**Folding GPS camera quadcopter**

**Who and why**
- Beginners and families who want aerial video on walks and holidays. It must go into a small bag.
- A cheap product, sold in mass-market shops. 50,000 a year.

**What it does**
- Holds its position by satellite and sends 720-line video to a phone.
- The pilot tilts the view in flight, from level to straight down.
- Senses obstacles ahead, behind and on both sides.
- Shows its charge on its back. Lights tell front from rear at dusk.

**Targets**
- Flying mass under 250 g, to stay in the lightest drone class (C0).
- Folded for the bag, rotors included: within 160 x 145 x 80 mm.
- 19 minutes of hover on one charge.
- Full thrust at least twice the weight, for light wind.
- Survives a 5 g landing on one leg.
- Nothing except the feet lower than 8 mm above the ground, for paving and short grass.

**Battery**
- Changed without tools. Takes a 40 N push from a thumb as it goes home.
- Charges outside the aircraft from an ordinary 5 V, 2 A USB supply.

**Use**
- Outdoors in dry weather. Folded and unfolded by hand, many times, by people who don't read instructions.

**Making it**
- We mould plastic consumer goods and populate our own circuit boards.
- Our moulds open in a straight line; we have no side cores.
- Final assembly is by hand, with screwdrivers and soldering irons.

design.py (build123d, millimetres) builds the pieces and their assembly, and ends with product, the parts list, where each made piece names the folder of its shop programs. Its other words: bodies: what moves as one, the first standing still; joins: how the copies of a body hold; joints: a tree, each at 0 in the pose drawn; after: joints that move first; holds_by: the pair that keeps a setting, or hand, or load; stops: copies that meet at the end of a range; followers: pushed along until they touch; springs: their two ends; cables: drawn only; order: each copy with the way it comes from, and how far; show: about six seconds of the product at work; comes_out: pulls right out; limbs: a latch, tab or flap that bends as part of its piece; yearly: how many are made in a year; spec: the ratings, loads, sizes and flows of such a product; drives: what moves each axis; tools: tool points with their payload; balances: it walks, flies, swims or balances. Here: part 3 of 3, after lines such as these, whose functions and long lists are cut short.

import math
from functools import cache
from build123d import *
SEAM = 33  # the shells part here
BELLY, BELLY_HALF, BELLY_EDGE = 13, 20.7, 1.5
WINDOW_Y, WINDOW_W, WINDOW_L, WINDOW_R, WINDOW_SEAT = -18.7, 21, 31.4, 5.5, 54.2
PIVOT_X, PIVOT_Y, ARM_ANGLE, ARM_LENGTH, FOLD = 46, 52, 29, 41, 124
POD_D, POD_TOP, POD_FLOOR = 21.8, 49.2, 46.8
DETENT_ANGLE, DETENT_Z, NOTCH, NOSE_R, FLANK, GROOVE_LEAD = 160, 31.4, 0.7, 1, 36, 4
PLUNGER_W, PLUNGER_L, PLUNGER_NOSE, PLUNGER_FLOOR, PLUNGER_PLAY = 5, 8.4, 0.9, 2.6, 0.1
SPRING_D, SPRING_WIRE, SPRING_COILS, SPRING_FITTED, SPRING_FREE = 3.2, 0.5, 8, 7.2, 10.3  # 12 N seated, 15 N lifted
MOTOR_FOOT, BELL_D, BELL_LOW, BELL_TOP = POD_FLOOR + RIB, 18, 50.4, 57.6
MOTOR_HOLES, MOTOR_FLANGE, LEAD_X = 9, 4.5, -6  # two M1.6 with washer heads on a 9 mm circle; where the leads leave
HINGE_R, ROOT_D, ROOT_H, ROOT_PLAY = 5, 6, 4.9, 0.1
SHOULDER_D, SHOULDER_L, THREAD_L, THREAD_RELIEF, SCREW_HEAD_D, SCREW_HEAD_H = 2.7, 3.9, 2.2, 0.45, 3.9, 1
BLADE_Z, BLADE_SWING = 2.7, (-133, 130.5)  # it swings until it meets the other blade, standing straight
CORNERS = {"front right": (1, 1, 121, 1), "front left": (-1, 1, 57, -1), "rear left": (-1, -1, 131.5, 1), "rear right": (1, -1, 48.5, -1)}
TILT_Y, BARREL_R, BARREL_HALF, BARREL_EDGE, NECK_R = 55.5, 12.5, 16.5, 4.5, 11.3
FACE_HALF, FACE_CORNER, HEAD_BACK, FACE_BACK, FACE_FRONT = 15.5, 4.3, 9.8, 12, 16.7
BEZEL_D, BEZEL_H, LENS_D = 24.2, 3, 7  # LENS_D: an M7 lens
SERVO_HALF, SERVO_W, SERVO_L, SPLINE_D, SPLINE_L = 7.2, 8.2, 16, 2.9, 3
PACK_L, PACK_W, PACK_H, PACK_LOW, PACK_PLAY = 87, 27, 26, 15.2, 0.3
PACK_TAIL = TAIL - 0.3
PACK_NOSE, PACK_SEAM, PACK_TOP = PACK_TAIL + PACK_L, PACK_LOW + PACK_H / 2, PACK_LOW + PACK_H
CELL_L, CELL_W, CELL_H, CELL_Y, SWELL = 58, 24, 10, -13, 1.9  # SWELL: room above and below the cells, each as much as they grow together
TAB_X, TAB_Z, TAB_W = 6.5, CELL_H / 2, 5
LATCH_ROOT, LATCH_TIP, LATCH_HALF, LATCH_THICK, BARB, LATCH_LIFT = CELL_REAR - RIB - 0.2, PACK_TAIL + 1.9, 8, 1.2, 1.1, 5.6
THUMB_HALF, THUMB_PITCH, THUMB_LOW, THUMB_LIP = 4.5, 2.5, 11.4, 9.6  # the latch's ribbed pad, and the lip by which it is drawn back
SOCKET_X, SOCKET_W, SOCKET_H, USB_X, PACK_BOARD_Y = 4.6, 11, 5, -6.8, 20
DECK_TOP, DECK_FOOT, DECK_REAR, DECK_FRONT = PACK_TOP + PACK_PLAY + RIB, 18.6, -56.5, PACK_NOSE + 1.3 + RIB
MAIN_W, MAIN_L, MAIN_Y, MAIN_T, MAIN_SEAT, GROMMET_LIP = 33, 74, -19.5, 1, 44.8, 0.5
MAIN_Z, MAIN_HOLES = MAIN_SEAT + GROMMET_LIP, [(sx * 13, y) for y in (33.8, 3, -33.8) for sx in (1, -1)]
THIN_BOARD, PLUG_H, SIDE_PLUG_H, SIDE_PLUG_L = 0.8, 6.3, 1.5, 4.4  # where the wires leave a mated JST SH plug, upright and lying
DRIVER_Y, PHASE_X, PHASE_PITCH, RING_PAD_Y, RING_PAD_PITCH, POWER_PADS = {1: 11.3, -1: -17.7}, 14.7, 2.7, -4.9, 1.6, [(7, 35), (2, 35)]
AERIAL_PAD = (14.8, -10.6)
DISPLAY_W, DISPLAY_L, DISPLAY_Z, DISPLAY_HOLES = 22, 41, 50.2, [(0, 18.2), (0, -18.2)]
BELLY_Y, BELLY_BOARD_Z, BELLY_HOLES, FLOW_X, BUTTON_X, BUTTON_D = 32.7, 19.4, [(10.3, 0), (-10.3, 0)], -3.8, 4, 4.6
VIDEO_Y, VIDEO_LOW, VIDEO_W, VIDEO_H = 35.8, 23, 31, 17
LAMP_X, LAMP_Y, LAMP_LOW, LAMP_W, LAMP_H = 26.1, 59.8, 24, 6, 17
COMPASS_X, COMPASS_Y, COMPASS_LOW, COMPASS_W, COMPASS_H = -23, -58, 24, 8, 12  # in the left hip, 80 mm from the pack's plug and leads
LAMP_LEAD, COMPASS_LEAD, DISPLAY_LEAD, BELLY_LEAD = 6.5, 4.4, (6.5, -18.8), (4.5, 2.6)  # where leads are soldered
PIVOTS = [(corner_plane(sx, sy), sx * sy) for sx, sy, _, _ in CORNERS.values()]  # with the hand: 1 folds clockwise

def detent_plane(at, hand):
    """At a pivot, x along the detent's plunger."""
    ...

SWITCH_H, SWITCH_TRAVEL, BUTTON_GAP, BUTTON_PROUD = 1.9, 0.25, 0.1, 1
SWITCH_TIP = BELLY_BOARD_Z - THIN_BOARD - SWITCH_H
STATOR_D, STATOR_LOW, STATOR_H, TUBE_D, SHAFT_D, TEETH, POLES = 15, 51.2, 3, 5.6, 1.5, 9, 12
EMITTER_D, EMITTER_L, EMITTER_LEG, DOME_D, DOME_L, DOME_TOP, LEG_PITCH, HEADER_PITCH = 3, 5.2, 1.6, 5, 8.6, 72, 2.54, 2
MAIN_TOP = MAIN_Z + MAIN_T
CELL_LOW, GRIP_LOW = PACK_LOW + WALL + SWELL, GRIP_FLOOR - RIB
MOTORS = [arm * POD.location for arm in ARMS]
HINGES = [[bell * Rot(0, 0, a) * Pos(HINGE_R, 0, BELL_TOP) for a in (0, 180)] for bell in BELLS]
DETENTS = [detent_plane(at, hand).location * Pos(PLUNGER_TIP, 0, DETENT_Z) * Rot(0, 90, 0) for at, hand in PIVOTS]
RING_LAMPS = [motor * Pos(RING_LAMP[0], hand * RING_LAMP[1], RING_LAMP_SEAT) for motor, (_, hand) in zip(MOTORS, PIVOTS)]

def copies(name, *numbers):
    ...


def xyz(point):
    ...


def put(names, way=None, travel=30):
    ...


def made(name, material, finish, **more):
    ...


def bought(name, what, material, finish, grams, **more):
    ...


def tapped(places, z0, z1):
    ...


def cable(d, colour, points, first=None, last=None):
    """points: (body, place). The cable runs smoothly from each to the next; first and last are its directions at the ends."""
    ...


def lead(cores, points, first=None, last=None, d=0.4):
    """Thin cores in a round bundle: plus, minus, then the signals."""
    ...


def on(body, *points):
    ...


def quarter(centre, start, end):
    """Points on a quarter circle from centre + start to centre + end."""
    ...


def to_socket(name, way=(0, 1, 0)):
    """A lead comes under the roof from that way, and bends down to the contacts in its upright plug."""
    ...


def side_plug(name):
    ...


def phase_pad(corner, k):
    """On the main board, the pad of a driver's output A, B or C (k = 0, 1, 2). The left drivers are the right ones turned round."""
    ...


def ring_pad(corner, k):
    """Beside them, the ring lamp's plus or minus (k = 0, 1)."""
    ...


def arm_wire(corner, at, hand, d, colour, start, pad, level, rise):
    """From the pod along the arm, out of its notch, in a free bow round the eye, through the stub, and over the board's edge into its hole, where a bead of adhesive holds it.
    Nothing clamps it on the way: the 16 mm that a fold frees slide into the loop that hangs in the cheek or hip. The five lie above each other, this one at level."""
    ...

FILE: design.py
def arm_wires(corner, at, hand, lamp):
    """Every motor's red, black and white lead goes to output A, B and C; its driver's direction pin gives the turn. Two thin cores feed the ring lamp."""
    sx, x, wires = CORNERS[corner][0], ARM_LENGTH + LEAD_X, []
    for k, colour in enumerate(("red", "black", "white")):
        level, across = 1.95 + 0.85 * sx * (k - 1), 1.1 * (k - 1)
        start = [at.from_local_coords(p) for p in ((x, across, STATOR_LOW - 1.3), (x, across, POD_FLOOR - 5), (x - 1.2 - sx * across / 2, across / 2 - hand * 1.2, 34 + level))]
        wires.append(arm_wire(corner, at, hand, 0.8, colour, start, phase_pad(corner, k), level, 19.7))
    for k, colour in enumerate(("red", "black")):
        level, leg_ = 0.45 * (1 - k), (lamp * Pos((k - 0.5) * LEG_PITCH, 0, -2)).position
        start = [leg_, *(at.from_local_coords((u, hand * v, w + level)) for u, v, w in ((x + 1.5 + k, 4, 35), (x - 0.5, 0, 32.3)))]
        wires.append(arm_wire(corner, at, hand, 0.4, colour, start, ring_pad(corner, k), level, 18.4 + 0.7 * k))
    return wires


def lamp_lead(sx, name):
    way = [(LAMP_X, LAMP_Y, LAMP_LOW + LAMP_H / 2 + LAMP_LEAD), (LAMP_X - 0.5, 56, 38.4), (24, 51, 37.2), (21.6, 46, 37), (19.8, 40, 37.2), (18.2, 32, 42), (16.8, 22, 50), (16.2, 13, 53), (15.4, 6, 53.6)]
    return lead(2, on("frame", *[(sx * x, y, z) for x, y, z in way], *to_socket(name)), (0, -1, 0), DOWNWARD)


UPWARD, DOWNWARD, AHEAD, BEHIND = (0, 0, 1), (0, 0, -1), (0, 1, 0), (0, -1, 0)
BLUE, BLACK, GREY = "#4a5a7c paint", "#1e1f21 plastic", "#74767a plastic"
MOTOR = "brushless outrunner motor 1503, 2700 KV, 7.4 V, 4 A, shaft 1.5"
SERVO = "micro servo 2 g, 16 x 8.2 x 14.4, coreless, 250:1 plastic gears, 180 deg, 5 V, 0.02 N m"
SWITCH = "tactile switch 4.2 x 2.8 x 1.9, surface mount, 3 N"
CAMERA_COPIES = ["Camera bottom-1", "Camera top-1", *copies("Camera screw", 1, 2), "Camera face-1", "Bezel-1", "Camera module-1", "Tilt servo-1"]
BOARD_MOUNTS = range(1, len(MAIN_HOLES) + 1)
PACK_COPIES = ["Pack bottom-1", "Pack top-1", *copies("Cell", 1, 2), *copies("Cell pad", 1, 2), "Pack board-1", "Pack socket-1", "Charging socket-1"]

# What each corner adds: arm, detent, rotor and two blades
bodies, joins, joints, stops, followers, springs, drives, wires, arm_groups, folded, spun = {}, [], [], [], [], [], [], [], [], {}, {}
for k, (corner, (sx, sy, angle, turn)) in enumerate(CORNERS.items()):
    n, (at, hand), letter = k + 1, PIVOTS[k], "AB"[k % 2]
    arm, pair, blades = f"Arm {letter}-{k // 2 + 1}", (2 * n - 1, 2 * n), copies(f"Blade {letter}", k // 2 * 2 + 1, k // 2 * 2 + 2)
    fixed = [f"Motor base-{n}", f"Motor stator-{n}", f"Motor winding-{n}", *copies("Motor bearing", *pair)]
    turning = [f"Motor bell-{n}", f"Motor magnets-{n}"]
    lamp = f"{'Front' if sy > 0 else 'Rear'} ring lamp-{k % 2 + 1}"
    bodies[f"{corner} arm"] = [arm, f"Arm cover-{n}", f"Pod ring-{n}", lamp, *fixed, *copies("Cover screw", *pair), *copies("Motor screw", *pair)]
    bodies[f"{corner} rotor"] = turning + copies("Blade screw", *pair)
    bodies[f"{corner} plunger"] = [f"Plunger-{n}"]
    laid = {}  # the blades lie back along the arm before it folds
    for i, (blade, hinge) in enumerate(zip(blades, HINGES[k])):
        name = f"{corner} blade {i + 1}"
        bodies[name] = [blade]
        inward = (hinge.x_axis.direction.get_signed_angle(-at.x_dir, Vector(0, 0, 1)) + 180) % 360 - 180
        laid[name] = round(inward - math.copysign(9, inward))
        joints.append({"name": name, "type": "hinge", "on": f"{corner} rotor", "moves": name, "at": xyz(hinge.position), "axis": UPWARD,
                       "range": sorted(turn * end for end in BLADE_SWING), "holds_by": "load"})  # thrown straight by 18 N in hover; loose at rest
        stops += [{"joint": name, "at": turn * end, "between": blades} for end in BLADE_SWING]
    along, seat = detent_plane(at, hand).x_dir, lambda depth: xyz((DETENTS[k] * Pos(0, 0, depth)).position)
    joints[-2:-2] = [
        {"name": f"{corner} fold", "type": "hinge", "on": "frame", "moves": f"{corner} arm", "at": xyz(at.origin + (0, 0, SEAM)), "axis": [0, 0, -hand], "range": [0, FOLD],
         "after": laid, "holds_by": [f"Plunger-{n}", arm]},
        {"name": f"{corner} detent", "type": "slide", "on": "frame", "moves": f"{corner} plunger", "at": seat(0), "axis": xyz(along), "range": [0, NOTCH + 0.1]},
        {"name": f"{corner} rotor", "type": "hinge", "on": f"{corner} arm", "moves": f"{corner} rotor", "at": xyz(MOTORS[k].position + (0, 0, STATOR_LOW)), "axis": [0, 0, turn]},
    ]
    stops += [{"joint": f"{corner} fold", "at": end, "between": [arm, "Lower shell-1"]} for end in (0, FOLD)]
    followers.append({"joint": f"{corner} detent", "between": [f"Plunger-{n}", arm], "toward": -1})
    springs.append({"copy": f"Detent spring-{n}", "from": [f"{corner} plunger", seat(PLUNGER_FLOOR)], "to": ["frame", seat(PLUNGER_FLOOR + SPRING_FITTED)]})
    # 3.5 mN m an ampere. Hover: 7,800 rpm, 0.56 N, 5.7 mN m, 1.8 A. Full throttle: 12,000 rpm, 1.3 N, 13.6 mN m, 4 A at 6.5 V
    drives.append({"joint": f"{corner} rotor", "by": [f"Motor stator-{n}", f"Motor bell-{n}"], "rated": 0.008, "peak": 0.014, "speed": 12000 * 6, "brake": False})
    # The screws that spin or shake come with a dry locking patch, which keeps off the plastics. The motor's are driven to 0.04 N m: 9 MPa under their washer heads
    joins += [[screw, f"Motor {part}-{n}", "glue"] for kind, part in (("Blade", "bell"), ("Motor", "base")) for screw in copies(f"{kind} screw", *pair)]
    joins.append([lamp, arm, "glue"])
    wires += arm_wires(corner, at, hand, RING_LAMPS[k])
    arm_groups.append({"group": f"{corner} arm", "steps": [
        put([arm]), put([lamp], DOWNWARD, 50), put([f"Pod ring-{n}"], UPWARD, 10), put(fixed + turning, UPWARD, 15), put(copies("Motor screw", *pair), DOWNWARD, 55),
        put([f"Arm cover-{n}"], DOWNWARD, 40), put(copies("Cover screw", *pair), DOWNWARD, 40)]})
    arm_groups.append({"group": f"{corner} detent", "steps": [put([f"Plunger-{n}"]), put([f"Detent spring-{n}"], along, 10)]})
    folded |= {**laid, f"{corner} fold": FOLD}
    spun[f"{corner} rotor"] = 720
blade_names, fold_names = [j for j in folded if "blade" in j], [j for j in folded if "fold" in j]

product = {
    "name": "Folding GPS camera quadcopter",
    "yearly": 50000,
    "pieces": {
        **made("Lower shell", "ABS", BLUE), **made("Upper shell", "ABS", BLUE), **made("Deck", "ABS", BLACK), **made("Power button", "ABS", BLACK),
        **made("Right lens", "PC", "#fbf8e4 plastic"), **made("Left lens", "PC", "#fbf8e4 plastic"),
        **made("Display window", "PC", "#3d3b3c plastic"),  # smoked, so that the lit digits show through
        **made("Arm A", "ABS", BLUE), **made("Arm B", "ABS", BLUE), **made("Arm cover", "ABS", "#4a5a7c plastic"), **made("Pod ring", "PC", "#f3e9da plastic"),
        **made("Plunger", "acetal (POM)", "white plastic"), **made("Detent spring", "spring steel", "steel"),
        **made("Blade A", "PA6", "#333436 plastic"), **made("Blade B", "PA6", "#333436 plastic"),
        **made("Blade screw", "cold-heading steel C10C", "nickel", threads=[{"male": True, "d": 1.6, "pitch": 0.35, "from": [0, 0, -0.35], "to": [0, 0, -THREAD_L]}]),
        **made("Camera top", "ABS", "#2a2b2c plastic"), **made("Camera bottom", "ABS", "#2a2b2c plastic"), **made("Camera face", "ABS", "#3a3c3d plastic"), **made("Bezel", "ABS", "#111112 plastic"),
        **made("Tilt shaft", "acetal (POM)", "white plastic"), **made("Turret top", "ABS", GREY), **made("Turret base", "ABS", GREY),
        **made("Pack top", "ABS", "#39445c plastic"), **made("Pack bottom", "ABS", "#39445c plastic"), **made("Barometer foam", "foam", "black foam"), **made("Cell pad", "foam", "black foam"),
        **made("Main board", "FR4", "green"), **made("Display board", "FR4", "green"), **made("Belly board", "FR4", "green"),
        **made("Turret board", "FR4", "green"), **made("Lamp board", "FR4", "white"), **made("Pack board", "FR4", "green"), **made("Compass board", "FR4", "green"),
        **bought("Motor base", MOTOR, "aluminium", "aluminium", 1.1, threads=tapped([(0, MOTOR_HOLES / 2), (0, -MOTOR_HOLES / 2)], MOTOR_FOOT, MOTOR_FOOT + 2)),
        **bought("Motor stator", MOTOR, "silicon steel", "#3f6b4c paint", 1.8), **bought("Motor winding", MOTOR, "copper", "copper", 1.5),
        **bought("Motor bearing", MOTOR, "bearing steel", "steel", 0.15), **bought("Motor magnets", MOTOR, "neodymium", "nickel", 0.9),
        **bought("Motor bell", MOTOR, "steel and aluminium", "chrome", 2.7, threads=tapped([(HINGE_R, 0), (-HINGE_R, 0)], BELL_TOP - THREAD_RELIEF, BELL_TOP - THREAD_L)),
        **bought("Tilt servo", SERVO, "plastic", "#2b4fa0 plastic", 2.1), **bought("Tilt servo output", SERVO, "acetal", "white plastic", 0.1),
        **bought("Camera module", "camera module 1280 x 720, M7 lens, 3.3 V 0.3 W", "glass and plastic", "#0b0d14 plastic", 1),
        **bought("Video module", "WiFi video module 2.4 GHz, 31 x 17, 5 V 1 W", "FR4 and steel", "tin", 2.4),
        **bought("GPS module", "GPS receiver module with 15 mm patch, 3.3 V 0.1 W", "FR4 and ceramic", "#c9a884 plastic", 5.5),
        **bought("Flow sensor", "optical flow sensor with lens, 3.3 V", "plastic", BLACK, 0.3),
        **bought("Digits", "LED display, two digits and a sign, blue, 17 x 27", "plastic", "#5aa7d8 plastic", 1.3),
        **bought("Power switch", SWITCH, "plastic and steel", "steel", 0.05), **bought("Power switch key", SWITCH, "plastic", BLACK, 0.01),
        **bought("Front ring lamp", "amber LED 3 mm with resistor and leads, 7.4 V, 15 mA, 0.11 W", "epoxy", "#f2b45a plastic", 0.1),
        **bought("Rear ring lamp", "white LED 3 mm with resistor and leads, 7.4 V, 15 mA, 0.11 W", "epoxy", "#f4f4f0 plastic", 0.1),
        **bought("Emitter", "infrared LED 3 mm, 940 nm, 100 mA, 0.03 W, black sleeve, leads bent", "epoxy", "#15151a plastic", 0.1),
        **bought("Receiver", "infrared receiver module 5 mm, all-round, 38 kHz, 940 nm, with amplifier and demodulator, 3.3 V", "epoxy", "#101012 plastic", 0.25),
        **bought("Turret header", "pin header 1 x 4, 2 mm pitch, long pins", "brass and plastic", "gold", 0.2),
        **bought("Turret socket", "pin socket 1 x 4, 2 mm pitch", "plastic and bronze", BLACK, 0.2),
        **bought("Cell", "lithium polymer pouch cell 102458, 3.7 V, 1300 mAh, 25C", "lithium polymer", "aluminium", 24.8),
        **bought("Pack socket", "blade battery socket, 4 ways, 2.5 mm pitch, 16 A", "plastic and bronze", BLACK, 0.7),
        **bought("Power plug", "blade battery plug, 4 ways, 2.5 mm pitch, 16 A", "plastic and brass", BLACK, 0.9),
        **bought("Charging socket", "micro USB socket, upright, 5 V 2 A", "steel", "steel", 0.3),
        **bought("Grommet", "silicone grommet for a 2.7 hole in a 1 mm board", "silicone", "#3a7bd0 rubber", 0.02),
        **bought("Grommet sleeve", "flanged eyelet 1.5 x 1.9 x 2.2", "brass", "brass", 0.03),
        **{name: {"bought": "TAPPING 1.7x6"} for name in ("Pivot screw", "Shell screw")},
        **{name: {"bought": "TAPPING 1.4x4"} for name in ("Deck screw", "GPS screw", "Belly screw", "Display screw")},
        **{name: {"bought": "TAPPING 1.4x5"} for name in ("Board screw", "Cover screw", "Camera screw")},
        "Turret screw": {"bought": "TAPPING 1.4x6"},
        **bought("Motor screw", "washer head screw M1.6 x 4, cross recess, with locking patch", "steel", "zinc steel", 0.14, threads=[{"male": True, "d": 1.6, "pitch": 0.35, "from": [0, 0, 0], "to": [0, 0, -4]}]),
    },
    "bodies": {"frame": ["Lower shell-1"], **bodies, "camera": CAMERA_COPIES, "pack": PACK_COPIES, "button": ["Power button-1"], "switch key": ["Power switch key-1"]},
    "joins": [
        *joins,
        ["Display window-1", "Upper shell-1", "glue"], ["Barometer foam-1", "Main board-1", "glue"], ["Power plug-1", "Deck-1", "glue"],
        *[[board_, "Lower shell-1", "glue"] for board_ in (*copies("Lamp board", 1, 2), "Compass board-1")],
        ["Turret socket-1", "Main board-1", "solder"], ["Digits-1", "Display board-1", "solder"],
        ["Flow sensor-1", "Belly board-1", "solder"], ["Power switch-1", "Belly board-1", "solder"],
        ["Camera face-1", "Camera top-1", "glue"], ["Bezel-1", "Camera face-1", "glue"], ["Camera module-1", "Camera face-1", "glue"], ["Tilt shaft-1", "Tilt servo output-1", "press"],
        ["Turret base-1", "Upper shell-1", "snap"],
        ["Turret header-1", "Turret socket-1", "press"],  # four contact springs grip the pins with 2 N in all, and the turret unplugs by hand
        *[[part, "Turret board-1", "solder"] for part in ("Turret header-1", "Receiver-1", *copies("Emitter", 1, 2, 3, 4))],
        ["Cell-1", "Cell-2", "glue"], ["Cell pad-1", "Cell-1", "glue"], ["Cell pad-2", "Cell-2", "glue"],
        ["Pack top-1", "Pack bottom-1", "weld"], ["Pack socket-1", "Pack board-1", "solder"], ["Charging socket-1", "Pack board-1", "solder"],
    ],
    "joints": [
        *joints,
        {"name": "camera tilt", "type": "hinge", "on": "frame", "moves": "camera", "at": [0, TILT_Y, SEAM], "axis": [1, 0, 0], "range": [-90, 90]},
        {"name": "pack", "type": "slide", "on": "frame", "moves": "pack", "at": [0, PACK_TAIL, PACK_SEAM], "axis": BEHIND, "range": [0, PACK_L + 3], "comes_out": True,
         "after": {"latch": LATCH_LIFT}, "holds_by": ["Pack bottom-1", "Lower shell-1"]},
        {"name": "power button", "type": "slide", "on": "frame", "moves": "button", "at": [BUTTON_X, BELLY_Y, BELLY], "axis": UPWARD, "range": [0, BUTTON_GAP + SWITCH_TRAVEL], "holds_by": "hand"},
        {"name": "switch key", "type": "slide", "on": "frame", "moves": "switch key", "at": [BUTTON_X, BELLY_Y, SWITCH_TIP], "axis": UPWARD, "range": [0, SWITCH_TRAVEL]},
    ],
    "limbs": [{"name": "latch", "of": "Pack bottom-1", "box": [[-LATCH_HALF - 0.4, LATCH_TIP - 0.3, THUMB_LIP - 1], [LATCH_HALF + 0.4, LATCH_ROOT, PACK_LOW + LATCH_THICK + 0.3]],
               "at": [0, LATCH_ROOT, PACK_LOW + LATCH_THICK / 2], "axis": [-1, 0, 0], "range": [0, LATCH_LIFT]}],
    "stops": [*stops, {"joint": "pack", "at": 0, "between": ["Pack bottom-1", "Lower shell-1"]},
              {"joint": "power button", "at": 0, "between": ["Power button-1", "Lower shell-1"]},
              {"joint": "power button", "at": BUTTON_GAP + SWITCH_TRAVEL, "between": ["Power button-1", "Power switch key-1"]},
              {"joint": "switch key", "at": SWITCH_TRAVEL, "between": ["Power switch key-1", "Power switch-1"]}],
    "followers": [*followers, {"joint": "switch key", "between": ["Power switch key-1", "Power button-1"], "toward": -1}],  # by the switch's own dome
    "springs": springs,
    "drives": [*drives, {"joint": "camera tilt", "by": ["Tilt servo output-1", "Tilt servo-1"], "rated": 0.01, "peak": 0.02, "speed": 60, "brake": False}],
    "tools": [{"on": "Bezel-1", "at": [0, TILT_Y + FACE_FRONT + BEZEL_H, SEAM], "payload_kg": 0}],
    "balances": True,  # it flies, with 2.3 times its weight in thrust

    #        3.3 V, 0.3 A and 5 V, 0.4 A from the main board's step-down converters, behind that switch; 5 V, 2 A from USB into the pack's charger.
    # Motors: one sensorless three-phase driver each on the main board, rated 8 A for their 4 A, by three 0.8 leads. No brakes or encoders.
    #         The direction pin is low at front right and rear left, and high at the other two. The processor sets each driver over a data line of its own.
    # Tilt servo: 5 V and a timer output, by its lead through the left trunnion. Camera: by its lead through the same trunnion to the video module.
    # Video module: 5 V and a serial line. GPS: 3.3 V and a serial line. Compass and display: 3.3 V and I2C, each by its lead.
    # Flow sensor and power button: 3.3 V, SPI and the power switch's key line, by the belly board's lead.
    # Nose lamps and front rings: 7.4 V through one transistor; rear rings, for status, through another. Turret: 3.3 V, one output and one input through its header.
    # Stop: the button closes the power switch and the processor holds it; a long press or its watchdog opens it, which cuts drivers and all rails.
    #       The remote takes all four drivers off; pulling the pack isolates everything.
    "cables": [
        *wires,
        *[cable(1.7, colour, on("frame", (x, DECK_FRONT + 2, PACK_SEAM + 3.2), (x, DECK_FRONT + 2, 35.5), *quarter((x, DECK_FRONT - 3.4, 38.3), (0, 5.4, 0), (0, 0, 5.4)), (x, 23, 43.7), (x, 19.4, 43.7), (x, MAIN_Y + y, MAIN_Z - 0.85)), UPWARD)
          for (x, y), colour in zip(POWER_PADS, ("red", "black"))],
        *[cable(0.3, "silver", on("pack", (x, CELL_Y + CELL_L / 2, z), (x, PACK_BOARD_Y, z))) for x in (TAB_X, -TAB_X) for z in (PACK_SEAM - TAB_Z, PACK_SEAM + TAB_Z)],
        *lamp_lead(1, "right lamp"), *lamp_lead(-1, "left lamp"),
        *lead(4, on("camera", *[(x, TILT_Y + y, SEAM + z) for x, y, z in ((-5.5, 12.3, 5.3), (-8.3, 9.8, 4.6), (-10, 5, 1), (-13.5, 1.2, 0.7), (-17, 0.2, 0.7))])
              + on("frame", (-21, 54, 33.8), (-21.6, 49.5, 34), (-20.2, 44, 34), (-19.6, 37, 33.6), (-17.2, 32.8, 33), (-14, 32.4, 32.6), (-12, 33.6, 32.5))),
        *lead(3, on("camera", (-SERVO_HALF, TILT_Y - 1, SEAM - 1), (-17, TILT_Y - 0.4, SEAM - 0.8))
              + on("frame", (-20.8, 53.6, 32), (-21.2, 49, 32), (-19.6, 42, 32.5), (-18.2, 35, 37), (-16.4, 26, 46), (-14.6, 17, 52.4), *to_socket("servo")), (-1, 0, 0), DOWNWARD),
        *lead(4, on("frame", (-10.5, 34.2, 36.5), (-12.3, 33, 40.5), (-14.8, 30, 44.8), (-13.6, 24, 50), (-11.6, 15, 52.6), (-11.6, 9, 53.4), (-11, 5.6, 54), *to_socket("video", (-1, 0, 0))[1:]), UPWARD, DOWNWARD),
        *lead(4, on("frame", (10.5, 31, MAIN_SEAT + THIN_BOARD), (11, 28.5, 49.3), (12.3, 22, 52.3), (13.2, 15, 53.6), *to_socket("gps")), None, DOWNWARD),
        *lead(7, on("frame", (BELLY_LEAD[0], BELLY_Y - BELLY_LEAD[1], BELLY_BOARD_Z), (7.5, 31, 22.5), (13.5, 31.4, 25.5), (16.4, 29, 34), (16.4, 24, 44), (14.4, 18, 50.4), (11.8, 11, 51.6), (11, 6, 53.2),
                             *to_socket("belly", (1, 0, 0))), UPWARD, DOWNWARD),
        *lead(4, on("frame", (COMPASS_X, COMPASS_Y + THIN_BOARD, COMPASS_LOW + COMPASS_H / 2 + COMPASS_LEAD), (COMPASS_X, -53, 36.5), (-23.4, -49, 42), side_plug("compass") + (-3.6, 0, -1.2), side_plug("compass")), AHEAD, (1, 0, 0)),
        # The display's lead has a loop, so that the upper shell can be laid aside and unplugged
        *lead(4, on("frame", (DISPLAY_LEAD[0], WINDOW_Y + DISPLAY_LEAD[1], DISPLAY_Z + THIN_BOARD + 0.6), (4, -42, 51.6), (-6, -44, 51), (-10, -49, 50.8), (-5, -54, 50.6), (6, -54, 50.8), (14, -54, 50.4),
                    (18.4, -53.6, 46.6), (22, -51, 45.4), side_plug("display") + (3.4, -0.4, -0.6), side_plug("display")), BEHIND, (-1, 0, 0)),
        # Aerials, open at their far ends: the remote's link in the right hip, WiFi along the left side
        cable(0.6, "grey", on("frame", (AERIAL_PAD[0], MAIN_Y + AERIAL_PAD[1], MAIN_TOP + 0.3), (19, -30.5, MAIN_TOP + 0.8), (23.5, -35, 46), (26, -45, 44), (26.5, -54, 41))),
        cable(0.8, "grey", on("frame", (-8, VIDEO_Y - 0.4, VIDEO_LOW + 2), (-13.4, 32.2, 24.5), (-17.7, 25.6, 24), (-17.6, 10, 24), (-17.6, -12, 24))),
    ],
    "order": [
        *arm_groups,
        {"group": "belly board", "steps": [put(["Belly board-1"]), put(["Flow sensor-1"], DOWNWARD, 10), put(["Power switch-1", "Power switch key-1"], DOWNWARD, 10)]},
        {"group": "main board", "steps": [put(["Main board-1"]), put(["Turret socket-1", "Barometer foam-1"], UPWARD, 10), put(copies("Grommet", *BOARD_MOUNTS), UPWARD, 10),
                                          put(copies("Grommet sleeve", *BOARD_MOUNTS), UPWARD, 10)]},
        {"group": "display", "steps": [put(["Display board-1"]), put(["Digits-1"], UPWARD, 10)]},
        {"group": "roof", "steps": [put(["Upper shell-1"]), put(["Display window-1"], UPWARD, 10), put(["@display"], DOWNWARD), put(copies("Display screw", 1, 2), DOWNWARD)]},
        {"group": "servo", "steps": [put(["Tilt servo-1", "Tilt servo output-1"]), put(["Tilt shaft-1"], (1, 0, 0), 10)]},
        {"group": "face", "steps": [put(["Camera face-1"]), put(["Camera module-1"], BEHIND, 15), put(["Bezel-1"], AHEAD, 10)]},
        {"group": "camera", "steps": [put(["Camera bottom-1"]), put(["@servo"], UPWARD, 20), put(["Camera top-1"], UPWARD, 20), put(copies("Camera screw", 1, 2), DOWNWARD), put(["@face"], AHEAD, 15)]},
        {"group": "turret board", "steps": [put(["Turret board-1"]), put(["Turret header-1"], DOWNWARD, 10), put(["Receiver-1", *copies("Emitter", 1, 2, 3, 4)], UPWARD, 15)]},
        {"group": "turret", "steps": [put(["Turret base-1"]), put(["@turret board"], UPWARD, 20), put(["Turret top-1"], UPWARD, 15), put(copies("Turret screw", 1, 2), DOWNWARD, 20)]},
        {"group": "pack board", "steps": [put(["Pack board-1"]), put(["Pack socket-1", "Charging socket-1"], AHEAD, 10)]},
        {"group": "cells", "steps": [put(["Cell-1"]), put(["Cell-2"], UPWARD), put(["Cell pad-1"], DOWNWARD), put(["Cell pad-2"], UPWARD), put(["@pack board"], AHEAD, 10)]},
        {"group": "pack", "steps": [put(["Pack bottom-1"]), put(["@cells"], UPWARD), put(["Pack top-1"], UPWARD)]},
        put(["Lower shell-1"]), put(["Power button-1"], UPWARD, 35), put(["@belly board"], UPWARD, 35), put(copies("Belly screw", 1, 2), UPWARD, 35),
        put(["Deck-1"], UPWARD), put(copies("Deck screw", 1, 2, 3, 4), UPWARD, 35), put(["Power plug-1"], UPWARD), put(["Video module-1"], UPWARD),
        put(["@main board"], UPWARD, 10), put(copies("Board screw", *BOARD_MOUNTS), UPWARD, 15), put(["GPS module-1"], UPWARD, 15), put(copies("GPS screw", 1, 2), UPWARD, 15),
        *[put([f"@{corner} arm"], UPWARD, 20) for corner in CORNERS],
        *[put([f"@{corner} detent"], UPWARD, 15) for corner in CORNERS],
        put([*copies("Lamp board", 1, 2), "Compass board-1"], UPWARD), put(["@camera"], UPWARD, 40), put(["Right lens-1", "Left lens-1"], UPWARD, 40),
        put(["@roof"], UPWARD, 40), put(copies("Pivot screw", 1, 2, 3, 4) + copies("Shell screw", 1, 2, 3, 4), DOWNWARD, 40),
        put(copies("Blade A", 1, 2, 3, 4) + copies("Blade B", 1, 2, 3, 4), UPWARD, 15), put(copies("Blade screw", *range(1, 9)), UPWARD, 15),
        put(["@turret"], UPWARD, 20), put(["@pack"], BEHIND, PACK_L + 10),
    ],
    "show": [
        {"move": {name: folded[name] for name in blade_names}, "seconds": 0.5},
        {"move": {name: FOLD for name in fold_names}, "seconds": 1},
        {"move": {name: 0 for name in fold_names}, "seconds": 1},
        {"move": {name: 0 for name in blade_names}, "seconds": 0.5},
        {"light": True, "seconds": 0.3},
        {"move": {**spun, "camera tilt": -90}, "seconds": 1, "steady": True},
        {"move": {**{name: 2.5 * a for name, a in spun.items()}, "camera tilt": 60}, "seconds": 1.5, "steady": True},
        {"move": {**{name: 3.5 * a for name, a in spun.items()}, "camera tilt": 0}, "seconds": 1, "steady": True},
    ],
    "spec": {"grams": 228, "volts": 7.4, "watts": 30, "run_hours": 0.32, "size": [None, None, 72],
             # Full thrust, a landing at 5 g on one leg, and a thumb that pushes the pack home
             "loads": [{"on": "Motor bell-1", "newtons": 1.3, "way": UPWARD}, {"on": "Arm A-1", "newtons": 11, "way": UPWARD, "at": xyz((MOTORS[0] * Pos(7.5, 0, 0)).position)},
                       {"on": "Pack bottom-1", "newtons": 40, "way": AHEAD, "at": [9, PACK_TAIL, GRIP_LOW - 3]}]},
}
